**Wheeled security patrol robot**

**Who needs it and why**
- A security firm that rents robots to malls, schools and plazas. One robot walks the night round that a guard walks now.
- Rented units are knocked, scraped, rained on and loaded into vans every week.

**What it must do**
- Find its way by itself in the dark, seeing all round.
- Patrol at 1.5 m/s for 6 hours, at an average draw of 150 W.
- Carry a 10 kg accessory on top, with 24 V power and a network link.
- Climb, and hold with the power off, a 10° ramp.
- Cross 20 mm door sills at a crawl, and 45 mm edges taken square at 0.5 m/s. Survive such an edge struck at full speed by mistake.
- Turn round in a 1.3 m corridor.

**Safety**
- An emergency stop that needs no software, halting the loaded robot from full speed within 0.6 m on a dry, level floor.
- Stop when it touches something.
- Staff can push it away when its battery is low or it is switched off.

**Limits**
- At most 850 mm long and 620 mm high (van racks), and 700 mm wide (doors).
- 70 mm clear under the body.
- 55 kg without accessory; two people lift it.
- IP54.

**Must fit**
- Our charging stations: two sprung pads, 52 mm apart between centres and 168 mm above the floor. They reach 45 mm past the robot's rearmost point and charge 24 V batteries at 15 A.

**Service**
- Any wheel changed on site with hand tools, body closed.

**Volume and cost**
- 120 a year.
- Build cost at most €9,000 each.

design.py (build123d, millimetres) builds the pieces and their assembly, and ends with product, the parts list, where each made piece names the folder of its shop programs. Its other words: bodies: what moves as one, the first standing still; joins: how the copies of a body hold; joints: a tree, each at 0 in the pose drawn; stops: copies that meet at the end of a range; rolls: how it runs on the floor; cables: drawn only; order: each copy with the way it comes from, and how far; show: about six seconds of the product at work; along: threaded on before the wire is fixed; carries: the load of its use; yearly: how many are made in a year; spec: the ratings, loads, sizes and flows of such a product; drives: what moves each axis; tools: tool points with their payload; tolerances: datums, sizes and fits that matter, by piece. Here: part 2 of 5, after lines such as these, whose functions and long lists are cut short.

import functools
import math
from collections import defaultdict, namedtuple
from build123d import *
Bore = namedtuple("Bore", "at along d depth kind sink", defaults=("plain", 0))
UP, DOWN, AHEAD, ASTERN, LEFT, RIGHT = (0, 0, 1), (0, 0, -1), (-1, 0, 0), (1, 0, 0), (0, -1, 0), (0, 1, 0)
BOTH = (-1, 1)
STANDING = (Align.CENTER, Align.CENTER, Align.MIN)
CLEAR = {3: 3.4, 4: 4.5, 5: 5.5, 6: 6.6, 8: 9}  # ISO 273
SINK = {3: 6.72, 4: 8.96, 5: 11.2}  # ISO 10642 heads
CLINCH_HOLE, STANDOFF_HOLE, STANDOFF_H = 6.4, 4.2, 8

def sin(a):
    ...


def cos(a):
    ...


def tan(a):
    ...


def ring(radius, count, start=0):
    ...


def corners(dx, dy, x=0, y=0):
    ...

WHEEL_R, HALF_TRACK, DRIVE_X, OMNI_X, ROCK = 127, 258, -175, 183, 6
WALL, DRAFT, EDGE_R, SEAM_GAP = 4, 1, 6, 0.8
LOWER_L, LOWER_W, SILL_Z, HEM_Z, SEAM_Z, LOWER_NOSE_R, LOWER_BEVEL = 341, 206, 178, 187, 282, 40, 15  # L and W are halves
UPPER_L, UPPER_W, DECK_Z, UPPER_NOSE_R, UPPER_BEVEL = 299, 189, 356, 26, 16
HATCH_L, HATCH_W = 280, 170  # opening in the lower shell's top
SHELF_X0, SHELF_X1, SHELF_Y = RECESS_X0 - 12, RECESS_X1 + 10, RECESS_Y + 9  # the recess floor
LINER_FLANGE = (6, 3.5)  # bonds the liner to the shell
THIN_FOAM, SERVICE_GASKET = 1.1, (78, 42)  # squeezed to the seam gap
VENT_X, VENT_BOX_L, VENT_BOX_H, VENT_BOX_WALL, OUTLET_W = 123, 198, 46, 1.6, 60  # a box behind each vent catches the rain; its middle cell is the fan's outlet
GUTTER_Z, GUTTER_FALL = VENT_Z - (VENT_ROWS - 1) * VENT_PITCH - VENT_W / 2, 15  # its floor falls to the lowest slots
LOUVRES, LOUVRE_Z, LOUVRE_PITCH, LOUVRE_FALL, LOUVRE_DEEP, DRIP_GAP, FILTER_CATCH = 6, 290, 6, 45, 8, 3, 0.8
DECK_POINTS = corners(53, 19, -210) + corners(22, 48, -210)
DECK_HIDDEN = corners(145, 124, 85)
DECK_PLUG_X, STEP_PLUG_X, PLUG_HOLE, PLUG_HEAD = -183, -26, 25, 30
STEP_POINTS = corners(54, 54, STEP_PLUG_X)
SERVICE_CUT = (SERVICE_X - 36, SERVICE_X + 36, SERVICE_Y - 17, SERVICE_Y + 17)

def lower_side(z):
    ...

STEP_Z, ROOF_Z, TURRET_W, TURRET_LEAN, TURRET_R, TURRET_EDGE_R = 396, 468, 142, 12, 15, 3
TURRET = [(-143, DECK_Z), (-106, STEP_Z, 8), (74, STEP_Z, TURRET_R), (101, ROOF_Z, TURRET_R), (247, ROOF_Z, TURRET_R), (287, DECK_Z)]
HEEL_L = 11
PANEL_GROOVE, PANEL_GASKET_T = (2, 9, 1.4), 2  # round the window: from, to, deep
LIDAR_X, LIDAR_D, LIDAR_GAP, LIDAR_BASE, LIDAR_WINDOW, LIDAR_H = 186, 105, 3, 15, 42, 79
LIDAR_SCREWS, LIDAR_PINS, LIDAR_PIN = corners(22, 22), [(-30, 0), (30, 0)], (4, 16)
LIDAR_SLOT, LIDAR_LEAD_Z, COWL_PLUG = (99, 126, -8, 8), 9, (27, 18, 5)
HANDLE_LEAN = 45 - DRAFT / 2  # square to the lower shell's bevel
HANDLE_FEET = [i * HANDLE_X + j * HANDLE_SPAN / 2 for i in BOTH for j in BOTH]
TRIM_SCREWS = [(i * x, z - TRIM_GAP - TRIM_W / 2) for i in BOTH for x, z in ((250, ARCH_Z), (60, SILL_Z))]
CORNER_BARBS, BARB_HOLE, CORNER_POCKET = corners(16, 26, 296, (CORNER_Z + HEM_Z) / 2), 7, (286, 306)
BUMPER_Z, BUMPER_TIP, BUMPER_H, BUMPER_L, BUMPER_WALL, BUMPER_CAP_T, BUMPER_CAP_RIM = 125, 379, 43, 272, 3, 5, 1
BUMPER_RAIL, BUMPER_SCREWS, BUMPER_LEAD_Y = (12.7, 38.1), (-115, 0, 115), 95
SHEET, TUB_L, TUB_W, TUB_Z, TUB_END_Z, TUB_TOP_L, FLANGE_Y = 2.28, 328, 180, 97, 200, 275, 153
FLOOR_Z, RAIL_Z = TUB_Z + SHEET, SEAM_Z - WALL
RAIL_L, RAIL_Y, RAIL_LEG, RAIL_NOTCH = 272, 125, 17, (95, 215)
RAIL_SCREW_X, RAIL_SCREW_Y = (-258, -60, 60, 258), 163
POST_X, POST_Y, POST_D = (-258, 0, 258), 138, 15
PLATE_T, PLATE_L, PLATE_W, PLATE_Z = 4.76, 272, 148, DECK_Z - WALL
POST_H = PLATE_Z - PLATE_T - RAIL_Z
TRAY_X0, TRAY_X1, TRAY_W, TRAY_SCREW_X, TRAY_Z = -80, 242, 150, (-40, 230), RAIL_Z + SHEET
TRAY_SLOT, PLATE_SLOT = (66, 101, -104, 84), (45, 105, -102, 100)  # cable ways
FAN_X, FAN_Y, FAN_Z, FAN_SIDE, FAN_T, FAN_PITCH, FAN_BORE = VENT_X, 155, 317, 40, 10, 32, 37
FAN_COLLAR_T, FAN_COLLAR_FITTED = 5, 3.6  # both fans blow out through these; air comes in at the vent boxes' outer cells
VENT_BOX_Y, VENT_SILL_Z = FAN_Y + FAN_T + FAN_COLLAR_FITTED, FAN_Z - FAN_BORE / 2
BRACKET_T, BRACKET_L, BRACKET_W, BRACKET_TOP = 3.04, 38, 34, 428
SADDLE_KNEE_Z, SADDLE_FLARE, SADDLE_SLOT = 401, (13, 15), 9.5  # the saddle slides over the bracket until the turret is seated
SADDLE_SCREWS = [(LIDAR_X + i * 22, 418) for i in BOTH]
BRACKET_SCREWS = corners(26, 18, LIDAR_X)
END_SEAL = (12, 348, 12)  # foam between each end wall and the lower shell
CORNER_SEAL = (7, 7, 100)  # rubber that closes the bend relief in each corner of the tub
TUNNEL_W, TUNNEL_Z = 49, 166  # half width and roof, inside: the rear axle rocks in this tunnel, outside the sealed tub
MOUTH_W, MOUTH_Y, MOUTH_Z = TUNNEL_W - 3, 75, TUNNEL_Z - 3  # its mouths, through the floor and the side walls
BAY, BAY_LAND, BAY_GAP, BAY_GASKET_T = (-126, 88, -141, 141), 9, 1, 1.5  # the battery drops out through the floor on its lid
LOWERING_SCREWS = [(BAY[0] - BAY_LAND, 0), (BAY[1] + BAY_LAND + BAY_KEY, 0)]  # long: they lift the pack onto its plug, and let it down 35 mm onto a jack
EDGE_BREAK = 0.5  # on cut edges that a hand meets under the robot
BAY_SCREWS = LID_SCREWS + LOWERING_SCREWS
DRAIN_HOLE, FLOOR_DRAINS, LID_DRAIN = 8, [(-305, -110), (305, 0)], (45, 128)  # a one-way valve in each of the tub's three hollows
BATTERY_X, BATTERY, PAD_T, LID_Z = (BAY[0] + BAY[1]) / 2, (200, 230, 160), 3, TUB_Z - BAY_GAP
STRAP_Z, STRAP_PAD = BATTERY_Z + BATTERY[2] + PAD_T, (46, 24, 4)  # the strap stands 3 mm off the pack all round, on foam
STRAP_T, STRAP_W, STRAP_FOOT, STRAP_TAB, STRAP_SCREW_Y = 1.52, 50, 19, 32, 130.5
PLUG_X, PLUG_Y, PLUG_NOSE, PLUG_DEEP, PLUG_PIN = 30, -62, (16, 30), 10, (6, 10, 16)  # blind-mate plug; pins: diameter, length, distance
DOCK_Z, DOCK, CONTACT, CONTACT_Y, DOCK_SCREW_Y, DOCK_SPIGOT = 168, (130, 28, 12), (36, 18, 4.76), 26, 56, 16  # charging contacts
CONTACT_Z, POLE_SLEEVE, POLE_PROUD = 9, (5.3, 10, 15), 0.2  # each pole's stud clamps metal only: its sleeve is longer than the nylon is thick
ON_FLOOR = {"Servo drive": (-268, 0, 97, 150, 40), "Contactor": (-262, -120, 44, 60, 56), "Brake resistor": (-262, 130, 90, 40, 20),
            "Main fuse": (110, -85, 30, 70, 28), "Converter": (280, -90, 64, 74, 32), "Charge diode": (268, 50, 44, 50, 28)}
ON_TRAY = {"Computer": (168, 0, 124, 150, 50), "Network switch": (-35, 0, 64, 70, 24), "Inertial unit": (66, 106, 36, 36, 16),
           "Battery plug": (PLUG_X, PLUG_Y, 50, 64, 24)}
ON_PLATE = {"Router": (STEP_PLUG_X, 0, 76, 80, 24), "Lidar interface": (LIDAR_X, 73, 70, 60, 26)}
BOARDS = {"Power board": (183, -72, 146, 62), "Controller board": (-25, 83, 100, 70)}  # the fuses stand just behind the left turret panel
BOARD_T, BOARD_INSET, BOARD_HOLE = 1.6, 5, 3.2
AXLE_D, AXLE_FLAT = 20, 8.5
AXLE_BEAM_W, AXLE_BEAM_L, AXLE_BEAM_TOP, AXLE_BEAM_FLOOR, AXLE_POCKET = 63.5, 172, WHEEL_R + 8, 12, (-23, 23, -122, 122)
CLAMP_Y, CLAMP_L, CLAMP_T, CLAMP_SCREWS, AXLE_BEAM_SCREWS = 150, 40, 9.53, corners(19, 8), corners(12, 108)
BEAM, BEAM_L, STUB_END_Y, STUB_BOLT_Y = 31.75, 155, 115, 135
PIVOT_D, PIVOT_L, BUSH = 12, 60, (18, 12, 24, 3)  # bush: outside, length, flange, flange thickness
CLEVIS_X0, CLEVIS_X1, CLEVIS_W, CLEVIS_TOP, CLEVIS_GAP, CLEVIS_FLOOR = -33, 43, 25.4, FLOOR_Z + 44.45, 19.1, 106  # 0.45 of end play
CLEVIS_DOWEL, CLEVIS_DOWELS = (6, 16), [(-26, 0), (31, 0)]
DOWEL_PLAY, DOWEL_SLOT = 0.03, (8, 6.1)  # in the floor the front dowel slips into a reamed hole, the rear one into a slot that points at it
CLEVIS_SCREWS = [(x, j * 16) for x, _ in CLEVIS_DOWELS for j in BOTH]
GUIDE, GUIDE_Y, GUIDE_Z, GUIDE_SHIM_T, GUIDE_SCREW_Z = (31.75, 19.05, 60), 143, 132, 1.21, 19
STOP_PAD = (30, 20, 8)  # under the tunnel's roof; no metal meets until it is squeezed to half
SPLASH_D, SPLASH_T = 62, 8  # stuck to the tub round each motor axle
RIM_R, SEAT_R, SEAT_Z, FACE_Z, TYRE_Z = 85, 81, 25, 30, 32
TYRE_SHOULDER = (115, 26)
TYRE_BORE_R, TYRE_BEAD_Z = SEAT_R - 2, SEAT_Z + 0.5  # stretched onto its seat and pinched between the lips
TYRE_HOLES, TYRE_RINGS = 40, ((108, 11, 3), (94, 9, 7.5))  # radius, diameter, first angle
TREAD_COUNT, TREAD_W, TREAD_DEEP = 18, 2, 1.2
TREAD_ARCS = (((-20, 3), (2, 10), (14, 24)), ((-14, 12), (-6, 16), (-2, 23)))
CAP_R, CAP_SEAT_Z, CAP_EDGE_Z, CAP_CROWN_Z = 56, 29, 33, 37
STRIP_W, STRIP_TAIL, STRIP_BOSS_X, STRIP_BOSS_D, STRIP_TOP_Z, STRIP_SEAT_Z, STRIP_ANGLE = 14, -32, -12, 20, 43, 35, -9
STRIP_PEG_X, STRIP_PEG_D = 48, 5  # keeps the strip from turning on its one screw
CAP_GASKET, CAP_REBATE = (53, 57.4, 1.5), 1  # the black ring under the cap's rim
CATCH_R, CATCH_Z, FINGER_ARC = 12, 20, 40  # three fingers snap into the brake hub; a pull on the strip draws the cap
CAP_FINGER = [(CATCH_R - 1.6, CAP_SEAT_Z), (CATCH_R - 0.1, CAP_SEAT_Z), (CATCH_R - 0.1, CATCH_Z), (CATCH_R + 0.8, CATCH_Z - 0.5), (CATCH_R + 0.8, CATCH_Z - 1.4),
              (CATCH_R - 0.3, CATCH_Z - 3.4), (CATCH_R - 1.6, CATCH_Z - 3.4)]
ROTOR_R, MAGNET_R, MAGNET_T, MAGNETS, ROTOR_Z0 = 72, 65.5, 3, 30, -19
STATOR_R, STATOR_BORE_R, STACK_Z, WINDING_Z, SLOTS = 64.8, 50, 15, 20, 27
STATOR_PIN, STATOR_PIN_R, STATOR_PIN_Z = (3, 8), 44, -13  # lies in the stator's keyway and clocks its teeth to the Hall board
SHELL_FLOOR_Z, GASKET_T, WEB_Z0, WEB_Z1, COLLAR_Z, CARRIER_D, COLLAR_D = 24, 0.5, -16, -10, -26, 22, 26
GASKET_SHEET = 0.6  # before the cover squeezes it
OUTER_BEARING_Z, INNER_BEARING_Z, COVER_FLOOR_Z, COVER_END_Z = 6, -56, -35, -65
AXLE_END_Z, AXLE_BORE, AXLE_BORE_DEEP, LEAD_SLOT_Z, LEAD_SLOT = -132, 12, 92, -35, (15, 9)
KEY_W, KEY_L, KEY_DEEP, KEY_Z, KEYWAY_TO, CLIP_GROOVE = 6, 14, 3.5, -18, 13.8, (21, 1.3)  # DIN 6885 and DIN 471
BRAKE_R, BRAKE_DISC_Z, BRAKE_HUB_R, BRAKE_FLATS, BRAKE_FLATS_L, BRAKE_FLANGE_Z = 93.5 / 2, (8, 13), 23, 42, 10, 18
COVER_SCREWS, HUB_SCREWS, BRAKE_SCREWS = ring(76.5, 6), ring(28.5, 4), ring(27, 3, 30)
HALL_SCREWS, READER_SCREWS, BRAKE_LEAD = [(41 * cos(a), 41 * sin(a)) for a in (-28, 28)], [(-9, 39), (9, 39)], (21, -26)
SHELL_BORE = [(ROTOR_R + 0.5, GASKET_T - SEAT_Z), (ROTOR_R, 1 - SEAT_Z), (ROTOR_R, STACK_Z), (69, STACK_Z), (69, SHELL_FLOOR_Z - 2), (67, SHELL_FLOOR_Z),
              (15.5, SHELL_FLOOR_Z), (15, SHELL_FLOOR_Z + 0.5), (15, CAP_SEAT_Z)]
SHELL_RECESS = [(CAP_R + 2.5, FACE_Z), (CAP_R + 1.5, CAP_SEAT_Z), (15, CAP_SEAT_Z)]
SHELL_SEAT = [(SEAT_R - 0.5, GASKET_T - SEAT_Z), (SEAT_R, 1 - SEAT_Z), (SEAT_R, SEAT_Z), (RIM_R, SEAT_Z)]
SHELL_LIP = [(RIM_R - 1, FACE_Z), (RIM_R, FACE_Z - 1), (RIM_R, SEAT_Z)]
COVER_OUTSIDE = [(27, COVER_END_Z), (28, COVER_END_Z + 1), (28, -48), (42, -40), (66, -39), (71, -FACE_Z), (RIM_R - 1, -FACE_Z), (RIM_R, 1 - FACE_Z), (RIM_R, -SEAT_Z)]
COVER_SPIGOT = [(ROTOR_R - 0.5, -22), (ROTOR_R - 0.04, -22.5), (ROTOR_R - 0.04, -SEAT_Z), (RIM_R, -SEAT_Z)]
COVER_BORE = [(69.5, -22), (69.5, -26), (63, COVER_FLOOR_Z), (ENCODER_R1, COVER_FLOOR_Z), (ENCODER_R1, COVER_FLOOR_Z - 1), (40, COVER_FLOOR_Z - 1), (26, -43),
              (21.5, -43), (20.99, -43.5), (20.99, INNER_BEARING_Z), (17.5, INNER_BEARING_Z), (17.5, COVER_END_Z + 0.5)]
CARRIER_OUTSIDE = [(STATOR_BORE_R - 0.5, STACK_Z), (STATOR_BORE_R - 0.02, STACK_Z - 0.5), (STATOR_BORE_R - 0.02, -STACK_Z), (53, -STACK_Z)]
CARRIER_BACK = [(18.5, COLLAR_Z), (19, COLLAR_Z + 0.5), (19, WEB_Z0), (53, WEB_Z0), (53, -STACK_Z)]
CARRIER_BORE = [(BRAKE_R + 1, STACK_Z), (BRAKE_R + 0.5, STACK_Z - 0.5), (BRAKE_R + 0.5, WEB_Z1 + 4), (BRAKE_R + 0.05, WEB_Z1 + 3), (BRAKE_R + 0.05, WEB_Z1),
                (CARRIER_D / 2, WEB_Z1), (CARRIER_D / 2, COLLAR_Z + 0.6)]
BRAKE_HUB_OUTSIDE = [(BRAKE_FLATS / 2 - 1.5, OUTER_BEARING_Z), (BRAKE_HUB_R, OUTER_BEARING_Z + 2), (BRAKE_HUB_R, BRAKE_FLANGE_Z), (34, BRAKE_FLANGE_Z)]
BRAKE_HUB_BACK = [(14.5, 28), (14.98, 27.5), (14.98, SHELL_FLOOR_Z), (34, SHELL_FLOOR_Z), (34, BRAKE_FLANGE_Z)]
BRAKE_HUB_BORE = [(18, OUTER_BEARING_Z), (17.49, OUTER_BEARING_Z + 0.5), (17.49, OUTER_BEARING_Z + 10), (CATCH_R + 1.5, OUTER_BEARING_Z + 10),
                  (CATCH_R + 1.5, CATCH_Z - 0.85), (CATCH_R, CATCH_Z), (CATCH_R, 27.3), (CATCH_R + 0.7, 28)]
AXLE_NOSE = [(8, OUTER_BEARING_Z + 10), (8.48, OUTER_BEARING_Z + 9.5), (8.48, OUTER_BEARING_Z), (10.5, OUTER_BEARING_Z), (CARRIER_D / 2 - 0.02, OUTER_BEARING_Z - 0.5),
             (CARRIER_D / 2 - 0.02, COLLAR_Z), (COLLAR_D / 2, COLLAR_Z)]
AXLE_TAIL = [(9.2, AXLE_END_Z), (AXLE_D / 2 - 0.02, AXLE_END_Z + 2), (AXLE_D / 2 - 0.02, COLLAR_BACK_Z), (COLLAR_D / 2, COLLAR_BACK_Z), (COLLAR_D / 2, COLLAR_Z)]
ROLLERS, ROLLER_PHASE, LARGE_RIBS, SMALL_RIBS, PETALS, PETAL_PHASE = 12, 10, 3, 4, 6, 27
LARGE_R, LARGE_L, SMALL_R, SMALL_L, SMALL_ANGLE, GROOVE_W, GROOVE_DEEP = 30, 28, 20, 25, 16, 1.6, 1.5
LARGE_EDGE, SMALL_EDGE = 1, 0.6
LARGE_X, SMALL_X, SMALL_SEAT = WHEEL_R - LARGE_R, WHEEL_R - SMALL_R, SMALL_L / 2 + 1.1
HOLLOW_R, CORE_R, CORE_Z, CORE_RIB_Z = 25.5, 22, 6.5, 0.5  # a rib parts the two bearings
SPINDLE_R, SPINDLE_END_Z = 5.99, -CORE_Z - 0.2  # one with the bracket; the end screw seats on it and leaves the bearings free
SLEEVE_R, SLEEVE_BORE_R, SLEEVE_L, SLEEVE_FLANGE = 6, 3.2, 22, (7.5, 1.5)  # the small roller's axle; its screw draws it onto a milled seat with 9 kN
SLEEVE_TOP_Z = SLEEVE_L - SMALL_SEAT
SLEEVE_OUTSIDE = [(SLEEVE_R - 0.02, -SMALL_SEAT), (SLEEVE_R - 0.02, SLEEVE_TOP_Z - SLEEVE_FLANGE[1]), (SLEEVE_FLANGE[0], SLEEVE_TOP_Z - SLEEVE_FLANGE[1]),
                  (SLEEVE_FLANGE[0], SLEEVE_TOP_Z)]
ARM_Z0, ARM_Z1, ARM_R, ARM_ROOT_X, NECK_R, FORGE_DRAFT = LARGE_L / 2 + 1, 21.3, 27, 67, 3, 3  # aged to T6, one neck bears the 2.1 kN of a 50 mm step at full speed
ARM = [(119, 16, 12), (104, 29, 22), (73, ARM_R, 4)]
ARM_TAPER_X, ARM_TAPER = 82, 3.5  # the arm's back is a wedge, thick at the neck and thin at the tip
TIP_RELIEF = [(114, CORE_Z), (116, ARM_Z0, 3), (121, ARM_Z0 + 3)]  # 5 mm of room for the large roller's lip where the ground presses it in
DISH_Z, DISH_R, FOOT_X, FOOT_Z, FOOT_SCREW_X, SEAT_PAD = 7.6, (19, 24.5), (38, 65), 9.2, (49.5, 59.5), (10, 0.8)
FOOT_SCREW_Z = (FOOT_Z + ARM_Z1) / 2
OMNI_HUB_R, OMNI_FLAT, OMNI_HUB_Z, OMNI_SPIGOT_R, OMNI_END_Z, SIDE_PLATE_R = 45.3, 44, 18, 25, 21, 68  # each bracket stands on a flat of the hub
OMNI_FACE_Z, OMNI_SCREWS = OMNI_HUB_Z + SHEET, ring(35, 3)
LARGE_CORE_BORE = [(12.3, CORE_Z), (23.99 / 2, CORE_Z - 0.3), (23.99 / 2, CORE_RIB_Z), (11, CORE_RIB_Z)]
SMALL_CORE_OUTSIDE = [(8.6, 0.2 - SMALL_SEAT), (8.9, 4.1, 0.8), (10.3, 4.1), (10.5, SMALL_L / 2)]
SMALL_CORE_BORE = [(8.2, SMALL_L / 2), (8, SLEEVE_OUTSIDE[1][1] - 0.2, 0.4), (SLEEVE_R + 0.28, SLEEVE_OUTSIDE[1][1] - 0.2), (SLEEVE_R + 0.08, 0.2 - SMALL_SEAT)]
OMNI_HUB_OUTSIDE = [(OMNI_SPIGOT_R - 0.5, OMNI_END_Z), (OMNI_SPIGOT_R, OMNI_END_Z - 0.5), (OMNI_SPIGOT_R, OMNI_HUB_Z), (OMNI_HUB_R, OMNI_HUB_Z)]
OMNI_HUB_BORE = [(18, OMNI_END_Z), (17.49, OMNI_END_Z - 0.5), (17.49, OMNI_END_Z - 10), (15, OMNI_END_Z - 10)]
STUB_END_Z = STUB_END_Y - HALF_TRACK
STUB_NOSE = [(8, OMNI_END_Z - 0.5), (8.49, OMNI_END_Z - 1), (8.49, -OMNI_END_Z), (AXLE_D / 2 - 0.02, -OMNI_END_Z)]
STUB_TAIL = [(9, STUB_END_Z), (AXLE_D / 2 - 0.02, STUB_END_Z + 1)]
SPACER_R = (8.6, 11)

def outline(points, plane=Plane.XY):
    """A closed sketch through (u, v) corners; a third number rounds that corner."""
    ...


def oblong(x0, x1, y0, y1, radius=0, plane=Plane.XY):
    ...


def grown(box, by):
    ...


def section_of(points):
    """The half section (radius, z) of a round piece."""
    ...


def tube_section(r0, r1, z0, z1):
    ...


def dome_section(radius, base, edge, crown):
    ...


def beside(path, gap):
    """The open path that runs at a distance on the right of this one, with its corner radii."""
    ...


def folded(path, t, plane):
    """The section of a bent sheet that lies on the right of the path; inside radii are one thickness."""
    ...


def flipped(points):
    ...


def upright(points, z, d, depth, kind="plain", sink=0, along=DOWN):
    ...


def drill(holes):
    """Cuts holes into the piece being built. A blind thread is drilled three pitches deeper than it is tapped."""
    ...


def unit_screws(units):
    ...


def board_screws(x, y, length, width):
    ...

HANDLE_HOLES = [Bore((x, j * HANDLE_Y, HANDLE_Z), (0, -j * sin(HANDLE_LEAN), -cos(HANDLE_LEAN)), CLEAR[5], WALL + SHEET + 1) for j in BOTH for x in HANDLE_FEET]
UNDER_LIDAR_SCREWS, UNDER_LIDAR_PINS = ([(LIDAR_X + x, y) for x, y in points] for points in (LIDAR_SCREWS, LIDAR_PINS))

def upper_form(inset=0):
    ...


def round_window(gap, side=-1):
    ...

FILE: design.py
def make_turret_heel():  # carries the gasket where the turret overhangs the deck's rounded end
    with BuildPart() as heel:
        extrude(oblong(TURRET[-1][0] - HEEL_L, TURRET[-1][0], DECK_Z - HEEL_L, DECK_Z, plane=Plane.XZ), TURRET_W, both=True)
        add(upper_form(), mode=Mode.SUBTRACT)
    return heel.part


def make_panel_gasket():
    with BuildPart() as gasket:
        extrude(round_window(PANEL_GROOVE[1] - 1), PANEL_GASKET_T / 2, both=True)
        extrude(round_window(PANEL_GROOVE[0] + 1), PANEL_GASKET_T / 2, both=True, mode=Mode.SUBTRACT)
    return gasket.part


def make_service_gasket():
    with BuildPart() as gasket:
        Box(*SERVICE_GASKET, THIN_FOAM, align=STANDING)
        Box(SERVICE_CUT[1] - SERVICE_CUT[0], SERVICE_CUT[3] - SERVICE_CUT[2], THIN_FOAM, align=STANDING, mode=Mode.SUBTRACT)
    return gasket.part


def make_cowl_plug():  # grips the lidar's cable and shuts the cowl's mouth
    with BuildPart() as plug:
        Box(*COWL_PLUG, align=(Align.CENTER, Align.MIN, Align.MIN))
        drill(upright([(0, LIDAR_LEAD_Z)], COWL_PLUG[2], 4.5, COWL_PLUG[2] + 1))
    return plug.part


def gutter(y, z=GUTTER_Z, fall=GUTTER_FALL):
    """The height of a slope that falls outward, and meets the upper shell's inside at z."""
    return z + (UPPER_W - WALL - y) * tan(fall)


def sloping(y0, y1, z0, z1, fall=GUTTER_FALL, x=0):
    return outline([(y, gutter(y, z, fall)) for y, z in ((y0, z0), (y1, z0), (y1, z1), (y0, z1))], Plane.YZ.offset(x))


def make_vent_box():  # rain drips off the louvres and the filter, and runs out of the lowest slots
    wall, half, roof = VENT_BOX_WALL, VENT_BOX_L / 2, GUTTER_Z + VENT_BOX_H
    back, tips = VENT_BOX_Y + wall, UPPER_W - WALL - DRIP_GAP
    with BuildPart() as box:
        extrude(sloping(VENT_BOX_Y, UPPER_W, GUTTER_Z - wall, roof + wall), half + wall, both=True)
        chamfer(box.edges().filter_by(Axis.X).group_by(Axis.Y)[0].sort_by(Axis.Z)[0], FAN_COLLAR_T - FAN_COLLAR_FITTED)  # leads it over the fan's collar
        extrude(sloping(tips, UPPER_W, GUTTER_Z - wall, roof + wall), half + LINER_FLANGE[0], both=True)  # bonding flanges
        extrude(sloping(back, UPPER_W, GUTTER_Z, roof), half, both=True, mode=Mode.SUBTRACT)
        for z in range(LOUVRE_Z, LOUVRE_Z + LOUVRES * LOUVRE_PITCH, LOUVRE_PITCH):
            extrude(sloping(tips - LOUVRE_DEEP, tips, z, z + wall, LOUVRE_FALL), half, both=True)
        for end in BOTH:
            extrude(sloping(back + PAD_T, UPPER_W, GUTTER_Z, roof, x=end * OUTLET_W / 2), wall / 2, both=True)  # parts the outlet from the inlets
            extrude(oblong(end * (OUTLET_W / 2 + 3), end * (half - 4), VENT_SILL_Z, roof, 3, Plane.XZ.offset(-back)), wall, mode=Mode.SUBTRACT)
        extrude(oblong(FILTER_CATCH - half, half - FILTER_CATCH, back, back + PAD_T, plane=Plane.XY.offset(roof)), 10, mode=Mode.SUBTRACT)  # the filter pulls out here for washing
        drill([Bore((0, VENT_BOX_Y, FAN_Z), RIGHT, FAN_BORE, wall)])
        split(bisect_by=Plane(origin=(0, UPPER_W - WALL, SEAM_Z), z_dir=(0, -cos(DRAFT), -sin(DRAFT))))
    return box.part


def make_vent_filter():  # its shoulders spring out under the box's roof
    half = [(VENT_BOX_L / 2, 0, 3), (VENT_BOX_L / 2, VENT_BOX_H - 1), (VENT_BOX_L / 2 - FILTER_CATCH, VENT_BOX_H - 1), (VENT_BOX_L / 2 - FILTER_CATCH, VENT_BOX_H + 7, 3)]
    with BuildPart() as pad:
        extrude(outline(half + [(-x, *rest) for x, *rest in half[::-1]]), PAD_T)
    return pad.part


# ---------------------------------------------------------------- Chassis, all
STRAP_SCREWS = [(BATTERY_X, j * STRAP_SCREW_Y) for j in BOTH]
RAIL_SCREWS = [(x, j * RAIL_SCREW_Y) for j in BOTH for x in RAIL_SCREW_X]
POSTS = [(x, j * POST_Y) for j in BOTH for x in POST_X]
TRAY_SCREWS = [(x, j * POST_Y) for j in BOTH for x in TRAY_SCREW_X]
FAN_SCREWS = [(FAN_X + i * FAN_PITCH / 2, FAN_Z + i * FAN_PITCH / 2) for i in BOTH]
PLATE_HOLES = [*upright(DECK_POINTS + DECK_HIDDEN + STEP_POINTS + BRACKET_SCREWS, PLATE_Z, 4, PLATE_T, "tapped"),
               *upright(board_screws(*BOARDS["Power board"]), PLATE_Z, 3, PLATE_T, "tapped"), *upright(POSTS, PLATE_Z, CLEAR[5], PLATE_T + 1, sink=SINK[5])]
SADDLE_HOLES = upright(UNDER_LIDAR_PINS, ROOF_Z - WALL, LIDAR_PIN[0], BRACKET_T + 2, "reamed")
POST_HOLES = [Bore((0, 0, 0), UP, 5, 13, "blind"), Bore((0, 0, POST_H), DOWN, 5, 13, "blind")]
AXLE_SEATS = [Bore((0, j * AXLE_BEAM_L, WHEEL_R), (0, -j, 0), AXLE_D, AXLE_BEAM_L - AXLE_POCKET[3] + 3, "reamed") for j in BOTH]
# A wheel comes off with the body shut: its clamp screws are slackened from under the floor and pushed up, and the axle draws its plug out after it.
CLAMP_POINTS = [(x, j * CLAMP_Y + y) for j in BOTH for x, y in CLAMP_SCREWS]
CLAMP_HOLES = upright(CLAMP_SCREWS, CLAMP_T, 8, CLAMP_T, "tapped")
AXLE_BEAM_HOLES = [*upright(CLAMP_POINTS, AXLE_BEAM_TOP, CLEAR[8], AXLE_BEAM_TOP - FLOOR_Z),
                   *upright(AXLE_BEAM_SCREWS, FLOOR_Z + AXLE_BEAM_FLOOR, 8, AXLE_BEAM_FLOOR, "tapped")]
REAR_BEAM_HOLES = [Bore((-BEAM / 2, 0, 0), ASTERN, BUSH[0], BEAM + 1, "reamed"), *upright([(0, j * STUB_BOLT_Y) for j in BOTH], -BEAM / 2, CLEAR[6], BEAM / 2, along=UP),
                   *(Bore((0, j * BEAM_L, 0), (0, -j, 0), AXLE_D, BEAM_L - STUB_END_Y + 2, "reamed", AXLE_D + 1) for j in BOTH)]
CLEVIS_HOLES = [Bore((CLEVIS_X1, 0, WHEEL_R), AHEAD, 10, CLEVIS_X1 - CLEVIS_X0 - PIVOT_L, "tapped"), *upright(CLEVIS_SCREWS, FLOOR_Z, 6, 13, "blind", along=UP),
                *upright(CLEVIS_DOWELS, FLOOR_Z, *CLEVIS_DOWEL, "reamed", along=UP)]
TUB_DOWELS = [(OMNI_X + x, y) for x, y in CLEVIS_DOWELS]
TUB_DOWEL_HOLES = upright(TUB_DOWELS[:1], FLOOR_Z, CLEVIS_DOWEL[0] + DOWEL_PLAY, SHEET + 2, "reamed")
GUIDE_HOLES = [Bore((0, 0, s * GUIDE_SCREW_Z), ASTERN, 6, 12) for s in BOTH]
GUIDE_SCREWS = [Bore((i * (TUNNEL_W + SHEET), y, z), (-i, 0, 0), CLEAR[5], SHEET + 1) for i in BOTH for y, z in corners(GUIDE_Y, GUIDE_SCREW_Z, 0, GUIDE_Z)]
CLEVIS_SEAT = Bore((CLEVIS_X0, 0, WHEEL_R), ASTERN, PIVOT_D, PIVOT_L)
CONTACT_HOLE = Bore((0, 0, CONTACT[2]), DOWN, CLEAR[5], CONTACT[2] + 1, sink=SINK[5])
POLES = [(j * CONTACT_Y, 0) for j in BOTH]


def floor_mouth(side, grow=0):
    return oblong(*grown((OMNI_X - MOUTH_W, OMNI_X + MOUTH_W, *sorted((side * MOUTH_Y, side * (TUB_W + 10)))), grow), 6 + grow, Plane.XY.offset(TUB_Z))


def folded_tub():
    top, relief, through = RAIL_Z - SHEET, 2 * SHEET + 1, SHEET + 1
    with BuildPart() as tub:
        extrude(folded([(FLANGE_Y, top), (TUB_W, top), (TUB_W, TUB_Z), (-TUB_W, TUB_Z), (-TUB_W, top), (-FLANGE_Y, top)], SHEET, Plane.YZ), TUB_L - relief, both=True)
        for end in BOTH:
            extrude(oblong(end * TUB_TOP_L, end * 2 * TUB_L, TUB_END_Z, SEAM_Z + 10, 5, Plane.XZ), LOWER_W, both=True, mode=Mode.SUBTRACT)
        extrude(folded([(TUB_L, TUB_END_Z), (TUB_L, TUB_Z), (-TUB_L, TUB_Z), (-TUB_L, TUB_END_Z)], SHEET, Plane.XZ), TUB_W - relief, both=True)
        with BuildSketch(Plane.XZ):
            with Locations((DRIVE_X, WHEEL_R)):
                Circle(AXLE_D / 2 + 0.5)
        extrude(amount=LOWER_W, both=True, mode=Mode.SUBTRACT)
        extrude(oblong(OMNI_X - MOUTH_W, OMNI_X + MOUTH_W, FLOOR_Z + 5, MOUTH_Z, 6, Plane.XZ), LOWER_W, both=True, mode=Mode.SUBTRACT)
        for side in BOTH:
            extrude(floor_mouth(side), 20, mode=Mode.SUBTRACT)
        extrude(oblong(*BAY, 6, Plane.XY.offset(TUB_Z)), SHEET, mode=Mode.SUBTRACT)
        with BuildSketch(Plane.XY.offset(TUB_Z)), Locations(TUB_DOWELS[1]):
            SlotOverall(*DOWEL_SLOT)
        extrude(amount=SHEET, mode=Mode.SUBTRACT)
        sides = [(x, z, CLEAR[3]) for x, z in TRIM_SCREWS] + [(i * x, z, BARB_HOLE) for i in BOTH for x, z in CORNER_BARBS]
        ends = [(i, y, BUMPER_Z, CLEAR[5]) for i in BOTH for y in BUMPER_SCREWS] + [(i, BUMPER_LEAD_Y, BUMPER_Z, 6) for i in BOTH]
        ends += [(1, j * y, DOCK_Z, d) for j in BOTH for y, d in ((CONTACT_Y, DOCK_SPIGOT + 0.6), (DOCK_SCREW_Y, CLEAR[3]))]
        drill([*(Bore((x, j * TUB_W, z), (0, -j, 0), d, through) for j in BOTH for x, z, d in sides),
               *(Bore((i * TUB_L, y, z), (-i, 0, 0), d, through) for i, y, z, d in ends),
               *upright(RAIL_SCREWS, top, CLINCH_HOLE, through), *upright(BAY_SCREWS, FLOOR_Z, CLINCH_HOLE, through),
               *upright(unit_screws(ON_FLOOR.values()), FLOOR_Z, CLEAR[4], through), *upright(FLOOR_DRAINS, FLOOR_Z, DRAIN_HOLE, through),
               *upright([(DRIVE_X + x, y) for x, y in AXLE_BEAM_SCREWS + CLAMP_POINTS], FLOOR_Z, CLEAR[8], through),
               *upright([(OMNI_X + x, y) for x, y in CLEVIS_SCREWS], FLOOR_Z, CLEAR[6], through), *TUB_DOWEL_HOLES])
    return tub.part


def make_chassis_tub():
    with BuildPart() as tub:
        add(folded_tub())
        for side in BOTH:
            extrude(floor_mouth(side, EDGE_BREAK), 2 * EDGE_BREAK, taper=45, mode=Mode.SUBTRACT)
    return tub.part


def make_axle_tunnel():
    half, top = TUNNEL_W + SHEET, TUNNEL_Z + SHEET
    with BuildPart() as tunnel:
        extrude(folded([(-half, FLOOR_Z), (-half, top), (half, top), (half, FLOOR_Z)], SHEET, Plane.XZ), TUB_W - SHEET - 0.2, both=True)
        fillet(tunnel.edges().filter_by(Axis.X).group_by(Axis.Z)[0], SHEET)  # lies in the tub's bends
        drill(GUIDE_SCREWS)
    return tunnel.part


def make_handle_rail():
    knee = lower_side(SEAM_Z) - LOWER_BEVEL - WALL * tan(HANDLE_LEAN / 2)
    with BuildPart() as rail:
        extrude(folded([(RAIL_Y, RAIL_Z), (knee, RAIL_Z), (knee + RAIL_LEG * cos(HANDLE_LEAN), RAIL_Z - RAIL_LEG * sin(HANDLE_LEAN))], SHEET, Plane.YZ), RAIL_L, both=True)
        for end in BOTH:
            extrude(oblong(end * RAIL_NOTCH[0], end * RAIL_NOTCH[1], 0, FLANGE_Y, 5, Plane.XY.offset(RAIL_Z)), -SHEET, mode=Mode.SUBTRACT)
        drill([*upright([p for p in RAIL_SCREWS + POSTS if p[1] > 0], RAIL_Z, CLEAR[5], SHEET + 1),
               *upright([(i * x, POST_Y) for i in BOTH for x in TRAY_SCREW_X], RAIL_Z, CLINCH_HOLE, SHEET + 1), *HANDLE_HOLES[len(HANDLE_FEET):]])
    return rail.part


def make_deck_post():
    with BuildPart() as post:
        Cylinder(POST_D / 2, POST_H, align=STANDING)
        chamfer(post.edges().filter_by(GeomType.CIRCLE), 0.5)
        drill(POST_HOLES)
    return post.part


def make_deck_plate():
    top = Plane.XY.offset(PLATE_Z)
    with BuildPart() as plate:
        extrude(oblong(-PLATE_L, PLATE_L, -PLATE_W, PLATE_W, 8, top), -PLATE_T)
        extrude(oblong(SHELF_X0 + 3, SHELF_X1, -UPPER_W, SHELF_Y, 8, top), -PLATE_T, mode=Mode.SUBTRACT)  # passes the recess liner
        extrude(oblong(*PLATE_SLOT, 12, top), -PLATE_T, mode=Mode.SUBTRACT)  # cable way to the turret
        drill(PLATE_HOLES + upright([(DECK_PLUG_X, 0)], PLATE_Z, PLUG_HEAD, PLATE_T + 1) + upright(unit_screws(ON_PLATE.values()), PLATE_Z, CLEAR[4], PLATE_T + 1))
    return plate.part


def make_lidar_bracket():
    path = [(BRACKET_W, BRACKET_TOP), (BRACKET_W, PLATE_Z), (-BRACKET_W, PLATE_Z), (-BRACKET_W, BRACKET_TOP)]
    with BuildPart() as bracket:
        extrude(folded(path, BRACKET_T, Plane.YZ.offset(LIDAR_X)), BRACKET_L, both=True)
        drill([*upright(BRACKET_SCREWS, PLATE_Z + BRACKET_T, CLEAR[4], BRACKET_T + 1),
               *(Bore((x, j * BRACKET_W, z), (0, -j, 0), CLINCH_HOLE, BRACKET_T + 1) for j in BOTH for x, z in SADDLE_SCREWS)])
    return bracket.part


def make_lidar_saddle():
    top, half, (flare, angle) = ROOF_Z - WALL, BRACKET_W + BRACKET_T, SADDLE_FLARE
    leg = [(half, top), (half, SADDLE_KNEE_Z), (half + flare * sin(angle), SADDLE_KNEE_Z - flare * cos(angle))]
    with BuildPart() as saddle:
        extrude(folded([(-y, z) for y, z in leg[::-1]] + leg, BRACKET_T, Plane.YZ.offset(LIDAR_X)), BRACKET_L, both=True)
        with BuildSketch(Plane.XZ), Locations(SADDLE_SCREWS):
            SlotOverall(SADDLE_SLOT, CLEAR[5], rotation=90)
        extrude(amount=half + 1, both=True, mode=Mode.SUBTRACT)
        drill(upright(UNDER_LIDAR_SCREWS, top, CLEAR[4], BRACKET_T + 1) + SADDLE_HOLES)
    return saddle.part


def plug_nose(play=0):
    return oblong(*grown([s * v / 2 for v in PLUG_NOSE for s in BOTH], play), 4 + play)


def make_electronics_tray():
    base, tab, tip = Plane.XY.offset(RAIL_Z), FAN_SIDE / 2 + 5, FAN_Z + FAN_SIDE / 2 + 4
    with BuildPart() as tray:
        extrude(oblong(TRAY_X0, TRAY_X1, -TRAY_W, TRAY_W, 5, base), SHEET)
        extrude(folded([(FAN_Y, tip), (FAN_Y, RAIL_Z), (-FAN_Y, RAIL_Z), (-FAN_Y, tip)], SHEET, Plane.YZ.offset(FAN_X)), tab, both=True)
        for side in BOTH:
            extrude(oblong(-11, 11, side * (POST_Y - 11), side * HATCH_W, 5, base), SHEET, mode=Mode.SUBTRACT)  # passes the middle post
        extrude(oblong(*TRAY_SLOT, 10, base), SHEET, mode=Mode.SUBTRACT)  # cable way
        extrude(Pos(PLUG_X, PLUG_Y, RAIL_Z) * plug_nose(3), SHEET, mode=Mode.SUBTRACT)
        drill([*upright(unit_screws(ON_TRAY.values()), TRAY_Z, CLEAR[4], SHEET + 1), *upright(TRAY_SCREWS, TRAY_Z, CLEAR[5], SHEET + 1),
               *upright(board_screws(*BOARDS["Controller board"]), TRAY_Z, STANDOFF_HOLE, SHEET + 1),
               *(Bore((x, j * FAN_Y, z), (0, -j, 0), d, SHEET + 1) for j in BOTH for x, z, d in [(FAN_X, FAN_Z, FAN_BORE - 2), *((x, z, CLEAR[4]) for x, z in FAN_SCREWS)])])
    return tray.part


def make_battery_strap():
    top, foot, x, y = STRAP_Z + STRAP_T, LID_Z + STRAP_T, BATTERY[0] / 2 + PAD_T + STRAP_T, BATTERY[1] / 2 + PAD_T + STRAP_T
    with BuildPart() as strap:
        extrude(folded([(-y - STRAP_FOOT, foot), (-y, foot), (-y, top), (y, top), (y, foot), (y + STRAP_FOOT, foot)], STRAP_T, Plane.YZ), STRAP_W / 2, both=True)
        extrude(folded([(-x, top - STRAP_TAB), (-x, top), (x, top), (x, top - STRAP_TAB)], STRAP_T, Plane.XZ), STRAP_W / 2, both=True)
        drill(upright([(0, j * STRAP_SCREW_Y) for j in BOTH], foot, CLEAR[5], STRAP_T + 1))
    return strap.part


def make_battery_pad():
    with BuildPart() as pad:
        Box(BATTERY[0] - 10, BATTERY[1] - 10, PAD_T, align=STANDING)
    return pad.part


def make_strap_pad():
    with BuildPart() as pad:
        Box(*STRAP_PAD, align=STANDING)
    return pad.part


def lid_outline():
    points = []
    for end, x, (ear, _) in zip(BOTH, grown(BAY, BAY_LAND), LOWERING_SCREWS):
        edge = [(x, -end * (BAY[3] + 2 * BAY_LAND), 10), (x, -end * 25, 5), (ear + end * BAY_LAND, -end * 10, 5)]
        points += edge + flipped(edge)[::-1]
    return outline(points)


def lid_blank():
    with BuildPart() as blank:
        extrude(lid_outline(), PLATE_T)
        drill(upright(BAY_SCREWS + STRAP_SCREWS, PLATE_T, CLEAR[5], PLATE_T + 1) + upright([LID_DRAIN], PLATE_T, DRAIN_HOLE, PLATE_T + 1))
    return blank.part


def make_battery_lid():
    with BuildPart() as lid:
        add(lid_blank())
        chamfer(lid.faces().sort_by(Axis.Z)[0].outer_wire().edges(), EDGE_BREAK)
    return lid.part


def make_lid_gasket():
    with BuildPart() as gasket:
        extrude(lid_outline(), BAY_GASKET_T)
        extrude(oblong(*BAY, 6), BAY_GASKET_T, mode=Mode.SUBTRACT)
        drill(upright(BAY_SCREWS, BAY_GASKET_T, 10, BAY_GASKET_T + 1))  # each holds a washer that limits the squeeze
    return gasket.part


def make_fan_collar():
    with BuildPart() as collar:
        Box(FAN_SIDE + 4, FAN_SIDE + 4, FAN_COLLAR_T, align=STANDING)
        drill(upright([(0, 0)], FAN_COLLAR_T, FAN_BORE, FAN_COLLAR_T + 1))
    return collar.part


def make_end_seal():
    with BuildPart() as seal:
        Box(*END_SEAL, align=STANDING)
    return seal.part

def make_corner_seal():
    with BuildPart() as seal:
        Box(*CORNER_SEAL, align=STANDING)
    return seal.part


def make_axle_beam():
    with BuildPart() as beam:
        with Locations((0, 0, FLOOR_Z)):
            Box(AXLE_BEAM_W, 2 * AXLE_BEAM_L, AXLE_BEAM_TOP - FLOOR_Z, align=STANDING)
        extrude(oblong(*AXLE_POCKET, 8, Plane.XY.offset(FLOOR_Z + AXLE_BEAM_FLOOR)), 40, mode=Mode.SUBTRACT)
        drill(AXLE_SEATS + AXLE_BEAM_HOLES)
    return beam.part


def make_axle_clamp():
    with BuildPart() as clamp:
        extrude(oblong(-AXLE_BEAM_W / 2, AXLE_BEAM_W / 2, -CLAMP_L / 2, CLAMP_L / 2, 3), CLAMP_T)
        drill(CLAMP_HOLES)
    return clamp.part


def make_rear_beam():
    with BuildPart() as beam:
        Box(BEAM, 2 * BEAM_L, BEAM)
        drill(REAR_BEAM_HOLES)
    return beam.part


def make_clevis():
    with BuildPart() as clevis:
        extrude(oblong(CLEVIS_X0, CLEVIS_X1, FLOOR_Z, CLEVIS_TOP, plane=Plane.XZ), CLEVIS_W, both=True)
        extrude(oblong(-CLEVIS_GAP, CLEVIS_GAP, CLEVIS_FLOOR, CLEVIS_TOP, plane=Plane.XZ), CLEVIS_W, both=True, mode=Mode.SUBTRACT)
        drill([CLEVIS_SEAT, *CLEVIS_HOLES])
    return clevis.part


def make_beam_guide():
    """x runs from the tunnel's wall toward the beam."""
    with BuildPart() as guide:
        Box(*GUIDE, align=(Align.MIN, Align.CENTER, Align.CENTER))
        drill(GUIDE_HOLES)
    return guide.part


def make_guide_shim():
    with BuildPart() as shim:
        Box(*GUIDE[1:], GUIDE_SHIM_T, align=STANDING)
        drill(upright([(0, s * GUIDE_SCREW_Z) for s in BOTH], GUIDE_SHIM_T, CLEAR[5], GUIDE_SHIM_T + 1))
    return shim.part


def make_stop_pad():
    with BuildPart() as pad:
        Box(*STOP_PAD, align=STANDING)
    return pad.part


def make_splash_disc():
    with BuildPart() as disc:
        revolve(tube_section(AXLE_D / 2 - 0.3, SPLASH_D / 2, 0, SPLASH_T), Axis.Z)
    return disc.part


def make_contact_block():
    """x runs across the robot, z outward from the tub's rear wall."""
    with BuildPart() as block:
        Box(*DOCK, align=STANDING)
        fillet(block.edges().filter_by(Axis.Z), 4)
        with Locations([(x, y, CONTACT_Z) for x, y in POLES]):
            Cylinder(DOCK_SPIGOT / 2, POLE_SLEEVE[2] - POLE_PROUD, rotation=(180, 0, 0), align=STANDING)
            Box(CONTACT[0] + 0.6, CONTACT[1] + 0.6, CONTACT[2], align=STANDING, mode=Mode.SUBTRACT)
        drill(upright(POLES, CONTACT_Z, POLE_SLEEVE[1] + 0.3, POLE_SLEEVE[2]) + upright([(j * DOCK_SCREW_Y, 0) for j in BOTH], 0, 2.3, 9, along=UP))
    return block.part


def make_charging_contact():
    with BuildPart() as contact:
        Box(*CONTACT, align=STANDING)
        fillet(contact.edges().filter_by(Axis.Z), 2)
        drill([CONTACT_HOLE])
    return contact.part


def bare_board(length, width):
    with BuildPart() as board:
        Box(length, width, BOARD_T, align=STANDING)
        drill(upright(board_screws(0, 0, length, width), BOARD_T, BOARD_HOLE, BOARD_T + 1))
    return board.part


def make_power_board():
    return bare_board(*BOARDS["Power board"][2:])


def make_controller_board():
    return bare_board(*BOARDS["Controller board"][2:])


# ---------------------------------------------------------------- Drive wheel
SHELL_HOLES = [*upright(COVER_SCREWS, GASKET_T - SEAT_Z, 4, 9, "blind", along=UP), *upright(HUB_SCREWS, CAP_SEAT_Z, CLEAR[5], 6, sink=SINK[5])]
COVER_HOLES = upright(COVER_SCREWS, -FACE_Z, CLEAR[4], FACE_Z - SEAT_Z + 0.5, along=UP)
CARRIER_HOLES = [*upright(BRAKE_SCREWS, WEB_Z0, CLEAR[4], 7, along=UP), *upright([BRAKE_LEAD], WEB_Z0, 8, 7, along=UP),
                 *upright(HALL_SCREWS + READER_SCREWS, WEB_Z0, 3, WEB_Z1 - WEB_Z0, "tapped", along=UP),
                 Bore((STATOR_BORE_R, 0, STATOR_PIN_Z), AHEAD, STATOR_PIN[0], STATOR_BORE_R - STATOR_PIN_R + 1, "reamed")]
# A 17 mm mandrel screws in here. It runs through the outer bearing and the closing press's bush, and leads the stator into the magnets;
# the brake is held open meanwhile, so that the hub's cone turns and centres its disc.
MANDREL_THREAD = Bore((0, 0, AXLE_NOSE[0][1]), DOWN, 8, 12, "blind")
BRAKE_HUB_HOLES = upright(HUB_SCREWS, SHELL_FLOOR_Z, 5, SHELL_FLOOR_Z - BRAKE_FLANGE_Z, "tapped")
AXLE_FLAT_Z = (CLAMP_Y - HALF_TRACK - CLAMP_L / 2 - 0.2, CLAMP_Y - HALF_TRACK + CLAMP_L / 2 + 0.2)


def tyre_section(worn=0):
    wall = [(TYRE_SHOULDER[0] - worn, TYRE_SHOULDER[1]), (102, TYRE_Z), (88, TYRE_Z), (RIM_R + 0.3, FACE_Z), (RIM_R + 0.3, TYRE_BEAD_Z), (TYRE_BORE_R, TYRE_BEAD_Z)]
    with BuildSketch(Plane.XZ) as sketch:
        with BuildLine():
            Polyline(*wall, *flipped(wall)[::-1])
            ThreePointArc(wall[0], (WHEEL_R - worn, 0), flipped(wall)[0])
        make_face()
    return sketch.sketch


def tread_grooves():
    """One pitch of the tread: a long and a short curved groove on each shoulder."""
    with BuildPart() as grooves:
        with BuildSketch(Plane.YZ.offset(TYRE_SHOULDER[0] - 6)):
            for arc in TREAD_ARCS:
                for side in BOTH:
                    with BuildLine():
                        walls = [ThreePointArc(*((u, side * z) for u, z in beside(arc, TREAD_W / 2))), ThreePointArc(*((u, side * z) for u, z in beside(arc, -TREAD_W / 2)))]
                        for end in (0, 1):
                            Line(walls[0] @ end, walls[1] @ end)
                    make_face()
        extrude(amount=20, dir=ASTERN)
        revolve(tyre_section(TREAD_DEEP).rotate(Axis.Z, 180), Axis.Z, mode=Mode.SUBTRACT)
    return grooves.part


def make_tyre():
    grooves = tread_grooves()
    with BuildPart() as tyre:
        revolve(tyre_section(), Axis.Z)
        with BuildSketch():
            for radius, d, start in TYRE_RINGS:
                with PolarLocations(radius, TYRE_HOLES, start):
                    Circle(d / 2)
        extrude(amount=TYRE_Z + 1, both=True, mode=Mode.SUBTRACT)
        with PolarLocations(0, TREAD_COUNT, -9):
            add(grooves, mode=Mode.SUBTRACT)
    return tyre.part


def make_hub_shell():
    with BuildPart() as shell:
        revolve(section_of(SHELL_BORE + SHELL_RECESS[-2::-1] + SHELL_LIP + SHELL_SEAT[-2::-1]), Axis.Z)
        drill(SHELL_HOLES)
    return shell.part


def make_hub_cover():
    with BuildPart() as cover:
        revolve(section_of(COVER_OUTSIDE + COVER_SPIGOT[-2::-1] + COVER_BORE + [(18, COVER_END_Z)]), Axis.Z)
        drill(COVER_HOLES)
    return cover.part


def make_cover_gasket():
    with BuildPart() as gasket:
        revolve(tube_section(ROTOR_R + 0.5, SEAT_R - 0.5, 0, GASKET_SHEET), Axis.Z)
        drill(upright(COVER_SCREWS, GASKET_SHEET, CLEAR[4], 1))
    return gasket.part


def make_brake_hub():  # carries the outer bearing and drives the brake disc
    with BuildPart() as hub:
        revolve(section_of(BRAKE_HUB_OUTSIDE + BRAKE_HUB_BACK[-2::-1] + BRAKE_HUB_BORE[::-1]), Axis.Z)
        with Locations((0, 0, OUTER_BEARING_Z)), PolarLocations(BRAKE_FLATS / 2 + 5, 4):
            Box(10, BRAKE_FLATS, BRAKE_FLATS_L, align=STANDING, mode=Mode.SUBTRACT)
        drill(BRAKE_HUB_HOLES)
    return hub.part


def make_stator_carrier():
    with BuildPart() as carrier:
        revolve(section_of(CARRIER_OUTSIDE + CARRIER_BACK[-2::-1] + [(CARRIER_D / 2 + 0.6, COLLAR_Z)] + CARRIER_BORE[::-1]), Axis.Z)
        extrude(oblong(0, KEYWAY_TO, -KEY_W / 2, KEY_W / 2), COLLAR_Z, mode=Mode.SUBTRACT)  # DIN 6885 keyway
        drill(CARRIER_HOLES)
    return carrier.part


def make_motor_axle():
    bore_end = AXLE_END_Z + AXLE_BORE_DEEP
    with BuildPart() as axle:
        revolve(section_of([(0, AXLE_NOSE[0][1]), *AXLE_NOSE, *AXLE_TAIL[-2::-1], (AXLE_BORE / 2, AXLE_END_Z), (AXLE_BORE / 2, bore_end), (0, bore_end + AXLE_BORE / 2 / tan(70))]), Axis.Z)
        revolve(tube_section(CLIP_GROOVE[0] / 2, COLLAR_D, WEB_Z1, WEB_Z1 + CLIP_GROOVE[1]), Axis.Z, mode=Mode.SUBTRACT)
        extrude(oblong(AXLE_FLAT, AXLE_D, *AXLE_FLAT_Z, plane=Plane.XZ), AXLE_D, both=True, mode=Mode.SUBTRACT)
        with BuildSketch(Plane.YZ.offset(CARRIER_D / 2 - KEY_DEEP)), Locations((0, KEY_Z)):
            SlotOverall(KEY_L, KEY_W, rotation=90)
        extrude(amount=KEY_W, mode=Mode.SUBTRACT)
        with BuildSketch(Plane.YZ), Locations((0, LEAD_SLOT_Z)):  # the leads leave on both sides, bedded in silicone
            SlotOverall(*LEAD_SLOT, rotation=90)
        extrude(amount=COLLAR_D, both=True, mode=Mode.SUBTRACT)
        drill([MANDREL_THREAD])
    return axle.part


def make_hub_cap():
    with BuildPart() as cap:
        revolve(dome_section(CAP_R, CAP_SEAT_Z, CAP_EDGE_Z, CAP_CROWN_Z), Axis.Z)
        fillet(cap.edges().filter_by(GeomType.CIRCLE).filter_by(Plane.XY).sort_by(Axis.Z)[-1], 1.5)
        extrude(oblong(STRIP_BOSS_X - 10.3, STRIP_BOSS_X + 10.3, -16, 16, 3, Plane.XY.offset(STRIP_SEAT_Z)), 5, mode=Mode.SUBTRACT)
        revolve(tube_section(CAP_GASKET[0] - 0.5, CAP_R, CAP_SEAT_Z, CAP_SEAT_Z + CAP_REBATE), Axis.Z, mode=Mode.SUBTRACT)
        for angle in range(0, 360, 120):
            revolve(section_of(CAP_FINGER).rotate(Axis.Z, angle - FINGER_ARC / 2), Axis.Z, FINGER_ARC)
        drill(upright([(STRIP_BOSS_X, 0)], CAP_SEAT_Z, CLEAR[3], 8, along=UP))
        drill(upright([(STRIP_BOSS_X, 0)], CAP_SEAT_Z, 6.5, 3, along=UP) + upright([(STRIP_PEG_X, 0)], CAP_CROWN_Z, STRIP_PEG_D + 0.5, 6.5))
    return cap.part


def make_cap_gasket():
    inside, outside, thick = CAP_GASKET
    with BuildPart() as gasket:
        revolve(tube_section(inside, outside, 0, thick), Axis.Z)
    return gasket.part


def make_hub_strip():
    with BuildPart() as strip:
        with BuildSketch(Plane.XZ):
            with BuildLine():
                top = ThreePointArc((STRIP_TAIL, STRIP_TOP_Z - 1), (STRIP_BOSS_X, STRIP_TOP_Z), (CAP_R, CAP_EDGE_Z + 3))
                under = ThreePointArc((STRIP_TAIL, STRIP_TOP_Z - 4), (STRIP_BOSS_X, STRIP_TOP_Z - 3), (CAP_R, CAP_EDGE_Z + 0.3))
                Line(top @ 0, under @ 0)
                Line(top @ 1, under @ 1)
            make_face()
        extrude(amount=STRIP_W, both=True)
        half = STRIP_W / 2
        extrude(outline([(STRIP_TAIL, -half, half), (CAP_R, -half, 1), (CAP_R, half, 1), (STRIP_TAIL, half, half)]), STRIP_TOP_Z + 5, mode=Mode.INTERSECT)
        with Locations((STRIP_BOSS_X, 0, STRIP_SEAT_Z)):
            Cylinder(STRIP_BOSS_D / 2, STRIP_TOP_Z - STRIP_SEAT_Z - 2, align=STANDING)
        with Locations((STRIP_PEG_X, 0, CAP_SEAT_Z + 2)):
            Cylinder(STRIP_PEG_D / 2, 5, align=STANDING)
        drill(upright([(STRIP_BOSS_X, 0)], STRIP_SEAT_Z, 2.3, 7, along=UP))
    return strip.part


# ---------------------------------------------------------------- Omni wheel
SMALL_ON_BRACKET = Rot(0, -SMALL_ANGLE, 0) * Pos(SMALL_X, 0, 0)
SMALL_SEAT_PLANE = Plane(SMALL_ON_BRACKET * Pos(0, 0, -SMALL_SEAT))
BRACKET_PLACES = [Rot(0, 0, ROLLER_PHASE + 360 * k / ROLLERS) * Rot(90, 0, 0) for k in range(ROLLERS)]
FOOT_SCREWS = [[tuple((place * Pos(x, 0, FOOT_SCREW_Z)).position)[:2] for x in FOOT_SCREW_X] for place in BRACKET_PLACES]
FOOT_THREADS = [Bore((x, j * OMNI_HUB_Z, FOOT_SCREW_Z), (0, -j, 0), 4, 11, "blind") for j in BOTH for x in FOOT_SCREW_X]
LARGE_AXLE_HOLE = Bore((LARGE_X, 0, SPINDLE_END_Z), UP, 6, 11.5, "blind")
SMALL_AXLE_HOLE = Bore(tuple(SMALL_SEAT_PLANE.origin), tuple(-SMALL_SEAT_PLANE.z_dir), 6, 11, "tapped")
OMNI_FLATS = ring(OMNI_FLAT / cos(180 / ROLLERS), ROLLERS, ROLLER_PHASE - SMALL_ANGLE + 180 / ROLLERS)
OMNI_HUB_HOLES = upright(OMNI_SCREWS, OMNI_HUB_Z, 5, 2 * OMNI_HUB_Z + 1)
STUB_THREAD = Bore((0, 0, STUB_NOSE[0][1]), DOWN, 8, 17, "blind")
STUB_CROSS_HOLE = Bore((0, -AXLE_D / 2, STUB_BOLT_Y - HALF_TRACK), RIGHT, 6, AXLE_D, "tapped")


def roller_nest(forged=True):
    """The hollow in a bracket for the small roller's end; the forging has a pad of stock on its floor."""
    rim, (pad, high) = ARM_Z1 + 5, SEAT_PAD
    with BuildPart() as nest:
        revolve(Pos(SMALL_X - 1, 0, 0) * section_of([(0, DISH_Z), (SMALL_R + 0.5, DISH_Z), (SMALL_R + 3.4, rim), (0, rim)]), Axis((SMALL_X - 1, 0, 0), UP))
        split(bisect_by=SMALL_SEAT_PLANE)
        fillet(nest.edges().filter_by(GeomType.ELLIPSE), 2)
        if forged:
            with Locations(SMALL_SEAT_PLANE):
                Cone(pad, pad - high, high, align=STANDING, mode=Mode.SUBTRACT)
    return nest.part


def arm_taper():
    """What the wedge takes off the arm's back."""
    with BuildPart() as taper:
        extrude(outline([(ARM_TAPER_X, ARM_Z1), (WHEEL_R, ARM_Z1 - (WHEEL_R - ARM_TAPER_X) * tan(ARM_TAPER)), (WHEEL_R, ARM_Z1)], Plane.XZ), LARGE_R + 5, both=True)
    return taper.part


def omni_forging(stock=1.5):
    """The bracket as forged, with stock on the foot and on the spindle."""
    half, top = OMNI_HUB_Z + stock, Plane.XY.offset(ARM_Z1)
    edge = [*ARM, (ARM_ROOT_X, half), (FOOT_X[0], half)]
    with BuildPart() as forging:
        extrude(outline(edge + flipped(edge)[::-1], top), FOOT_Z - ARM_Z1)
        draft([f for f in forging.faces() if abs(f.normal_at().Z) < 0.1], top, -FORGE_DRAFT)
        step = [(FOOT_X[1] - 1, FOOT_Z), (FOOT_X[1], ARM_Z0, NECK_R), (WHEEL_R, ARM_Z0), (WHEEL_R, FOOT_Z)]
        extrude(outline(step, Plane.XZ), LARGE_R, both=True, mode=Mode.SUBTRACT)
        dish = [(0, SPINDLE_END_Z - 1), (SPINDLE_R + 1, SPINDLE_END_Z - 1, 1), (SPINDLE_R + 1.8, DISH_Z, 1), (DISH_R[0], DISH_Z, 2), (DISH_R[1], ARM_Z0), (0, ARM_Z0)]
        revolve(Pos(LARGE_X, 0, 0) * section_of(dish), Axis((LARGE_X, 0, 0), UP))
        extrude(outline([*TIP_RELIEF, (WHEEL_R, TIP_RELIEF[-1][1]), (WHEEL_R, CORE_Z)], Plane.XZ), LARGE_R, both=True, mode=Mode.SUBTRACT)
        add([arm_taper(), roller_nest()], mode=Mode.SUBTRACT)
    return forging.part


def make_omni_bracket():
    with BuildPart() as bracket:
        add(omni_forging())
        for side in BOTH:
            extrude(outline([(0, side * OMNI_HUB_Z), (ARM_ROOT_X + 4, side * OMNI_HUB_Z, 3), (ARM_ROOT_X + 4, side * ARM_R), (0, side * ARM_R)]), ARM_Z1, mode=Mode.SUBTRACT)
        split(bisect_by=Plane.YZ.rotated((0, -SMALL_ANGLE, 0)).offset(OMNI_FLAT))
        split(bisect_by=Plane.XY.offset(SPINDLE_END_Z))
        revolve(Pos(LARGE_X, 0, 0) * section_of([(SPINDLE_R - 0.3, SPINDLE_END_Z), (SPINDLE_R, SPINDLE_END_Z + 0.3), (SPINDLE_R, CORE_Z), (CORE_R, CORE_Z), (CORE_R, SPINDLE_END_Z)]),
                Axis((LARGE_X, 0, 0), UP), mode=Mode.SUBTRACT)
        add(roller_nest(forged=False), mode=Mode.SUBTRACT)
        drill([LARGE_AXLE_HOLE, SMALL_AXLE_HOLE, *FOOT_THREADS])
    return bracket.part


def roller_section(radius, length, ribs, edge, inside):
    """A barrel that follows the wheel's circle, parted into ribs by grooves."""
    end = math.sqrt(WHEEL_R**2 - (length / 2) ** 2) - WHEEL_R + radius
    with BuildSketch(Plane.XZ) as sketch:
        with BuildLine():
            ThreePointArc((end, -length / 2), (radius, 0), (end, length / 2))
            Polyline((end, -length / 2), *inside, (end, length / 2))
        make_face()
        chamfer(sketch.vertices().group_by(Axis.X)[-1], edge)
        with Locations([(radius, length * (k / ribs - 0.5)) for k in range(1, ribs)]):
            Rectangle(2 * GROOVE_DEEP, GROOVE_W, mode=Mode.SUBTRACT)
    return sketch.sketch


def make_large_roller():
    hollow = [(CORE_R, CORE_Z), (CORE_R - 1, CORE_Z), (HOLLOW_R, LARGE_L / 2)]
    with BuildPart() as roller:
        revolve(roller_section(LARGE_R, LARGE_L, LARGE_RIBS, LARGE_EDGE, flipped(hollow)[::-1] + hollow), Axis.Z)
    return roller.part


def make_large_core():
    with BuildPart() as core:
        revolve(section_of([*LARGE_CORE_BORE, *flipped(LARGE_CORE_BORE)[::-1], (CORE_R, -CORE_Z), (CORE_R, CORE_Z)]), Axis.Z)
    return core.part


def make_small_roller():
    with BuildPart() as roller:
        revolve(roller_section(SMALL_R, SMALL_L, SMALL_RIBS, SMALL_EDGE, [(0, -SMALL_L / 2), (0, SMALL_L / 2)]), Axis.Z)
        revolve(section_of([(0, SMALL_CORE_OUTSIDE[0][1]), *SMALL_CORE_OUTSIDE, (0, SMALL_L / 2)]), Axis.Z, mode=Mode.SUBTRACT)
    return roller.part


def make_small_core():
    with BuildPart() as core:
        revolve(section_of(SMALL_CORE_OUTSIDE + SMALL_CORE_BORE), Axis.Z)
    return core.part


def make_roller_axle():
    with BuildPart() as axle:
        revolve(section_of([*SLEEVE_OUTSIDE, (SLEEVE_BORE_R, SLEEVE_TOP_Z), (SLEEVE_BORE_R, -SMALL_SEAT)]), Axis.Z)
    return axle.part


def make_omni_hub():
    half = OMNI_HUB_BORE[::-1] + OMNI_HUB_OUTSIDE
    with BuildPart() as hub:
        revolve(section_of(half + flipped(half)[::-1]), Axis.Z)
        extrude(outline(OMNI_FLATS), OMNI_END_Z, both=True, mode=Mode.INTERSECT)
        drill(OMNI_HUB_HOLES)
    return hub.part


def make_side_plate():
    with BuildPart() as plate:
        revolve(tube_section(OMNI_SPIGOT_R + 0.1, SIDE_PLATE_R, 0, SHEET), Axis.Z)
        drill(upright(sum(FOOT_SCREWS, OMNI_SCREWS), SHEET, CLEAR[4], SHEET + 1))
    return plate.part


def make_bearing_spacer():
    with BuildPart() as spacer:
        revolve(tube_section(*SPACER_R, 10 - OMNI_END_Z, OMNI_END_Z - 10), Axis.Z)
    return spacer.part


def make_stub_axle():
    with BuildPart() as axle:
        revolve(section_of([(0, STUB_NOSE[0][1]), *STUB_NOSE, *STUB_TAIL[::-1], (0, STUB_END_Z)]), Axis.Z)
        drill([STUB_THREAD, STUB_CROSS_HOLE])
    return axle.part
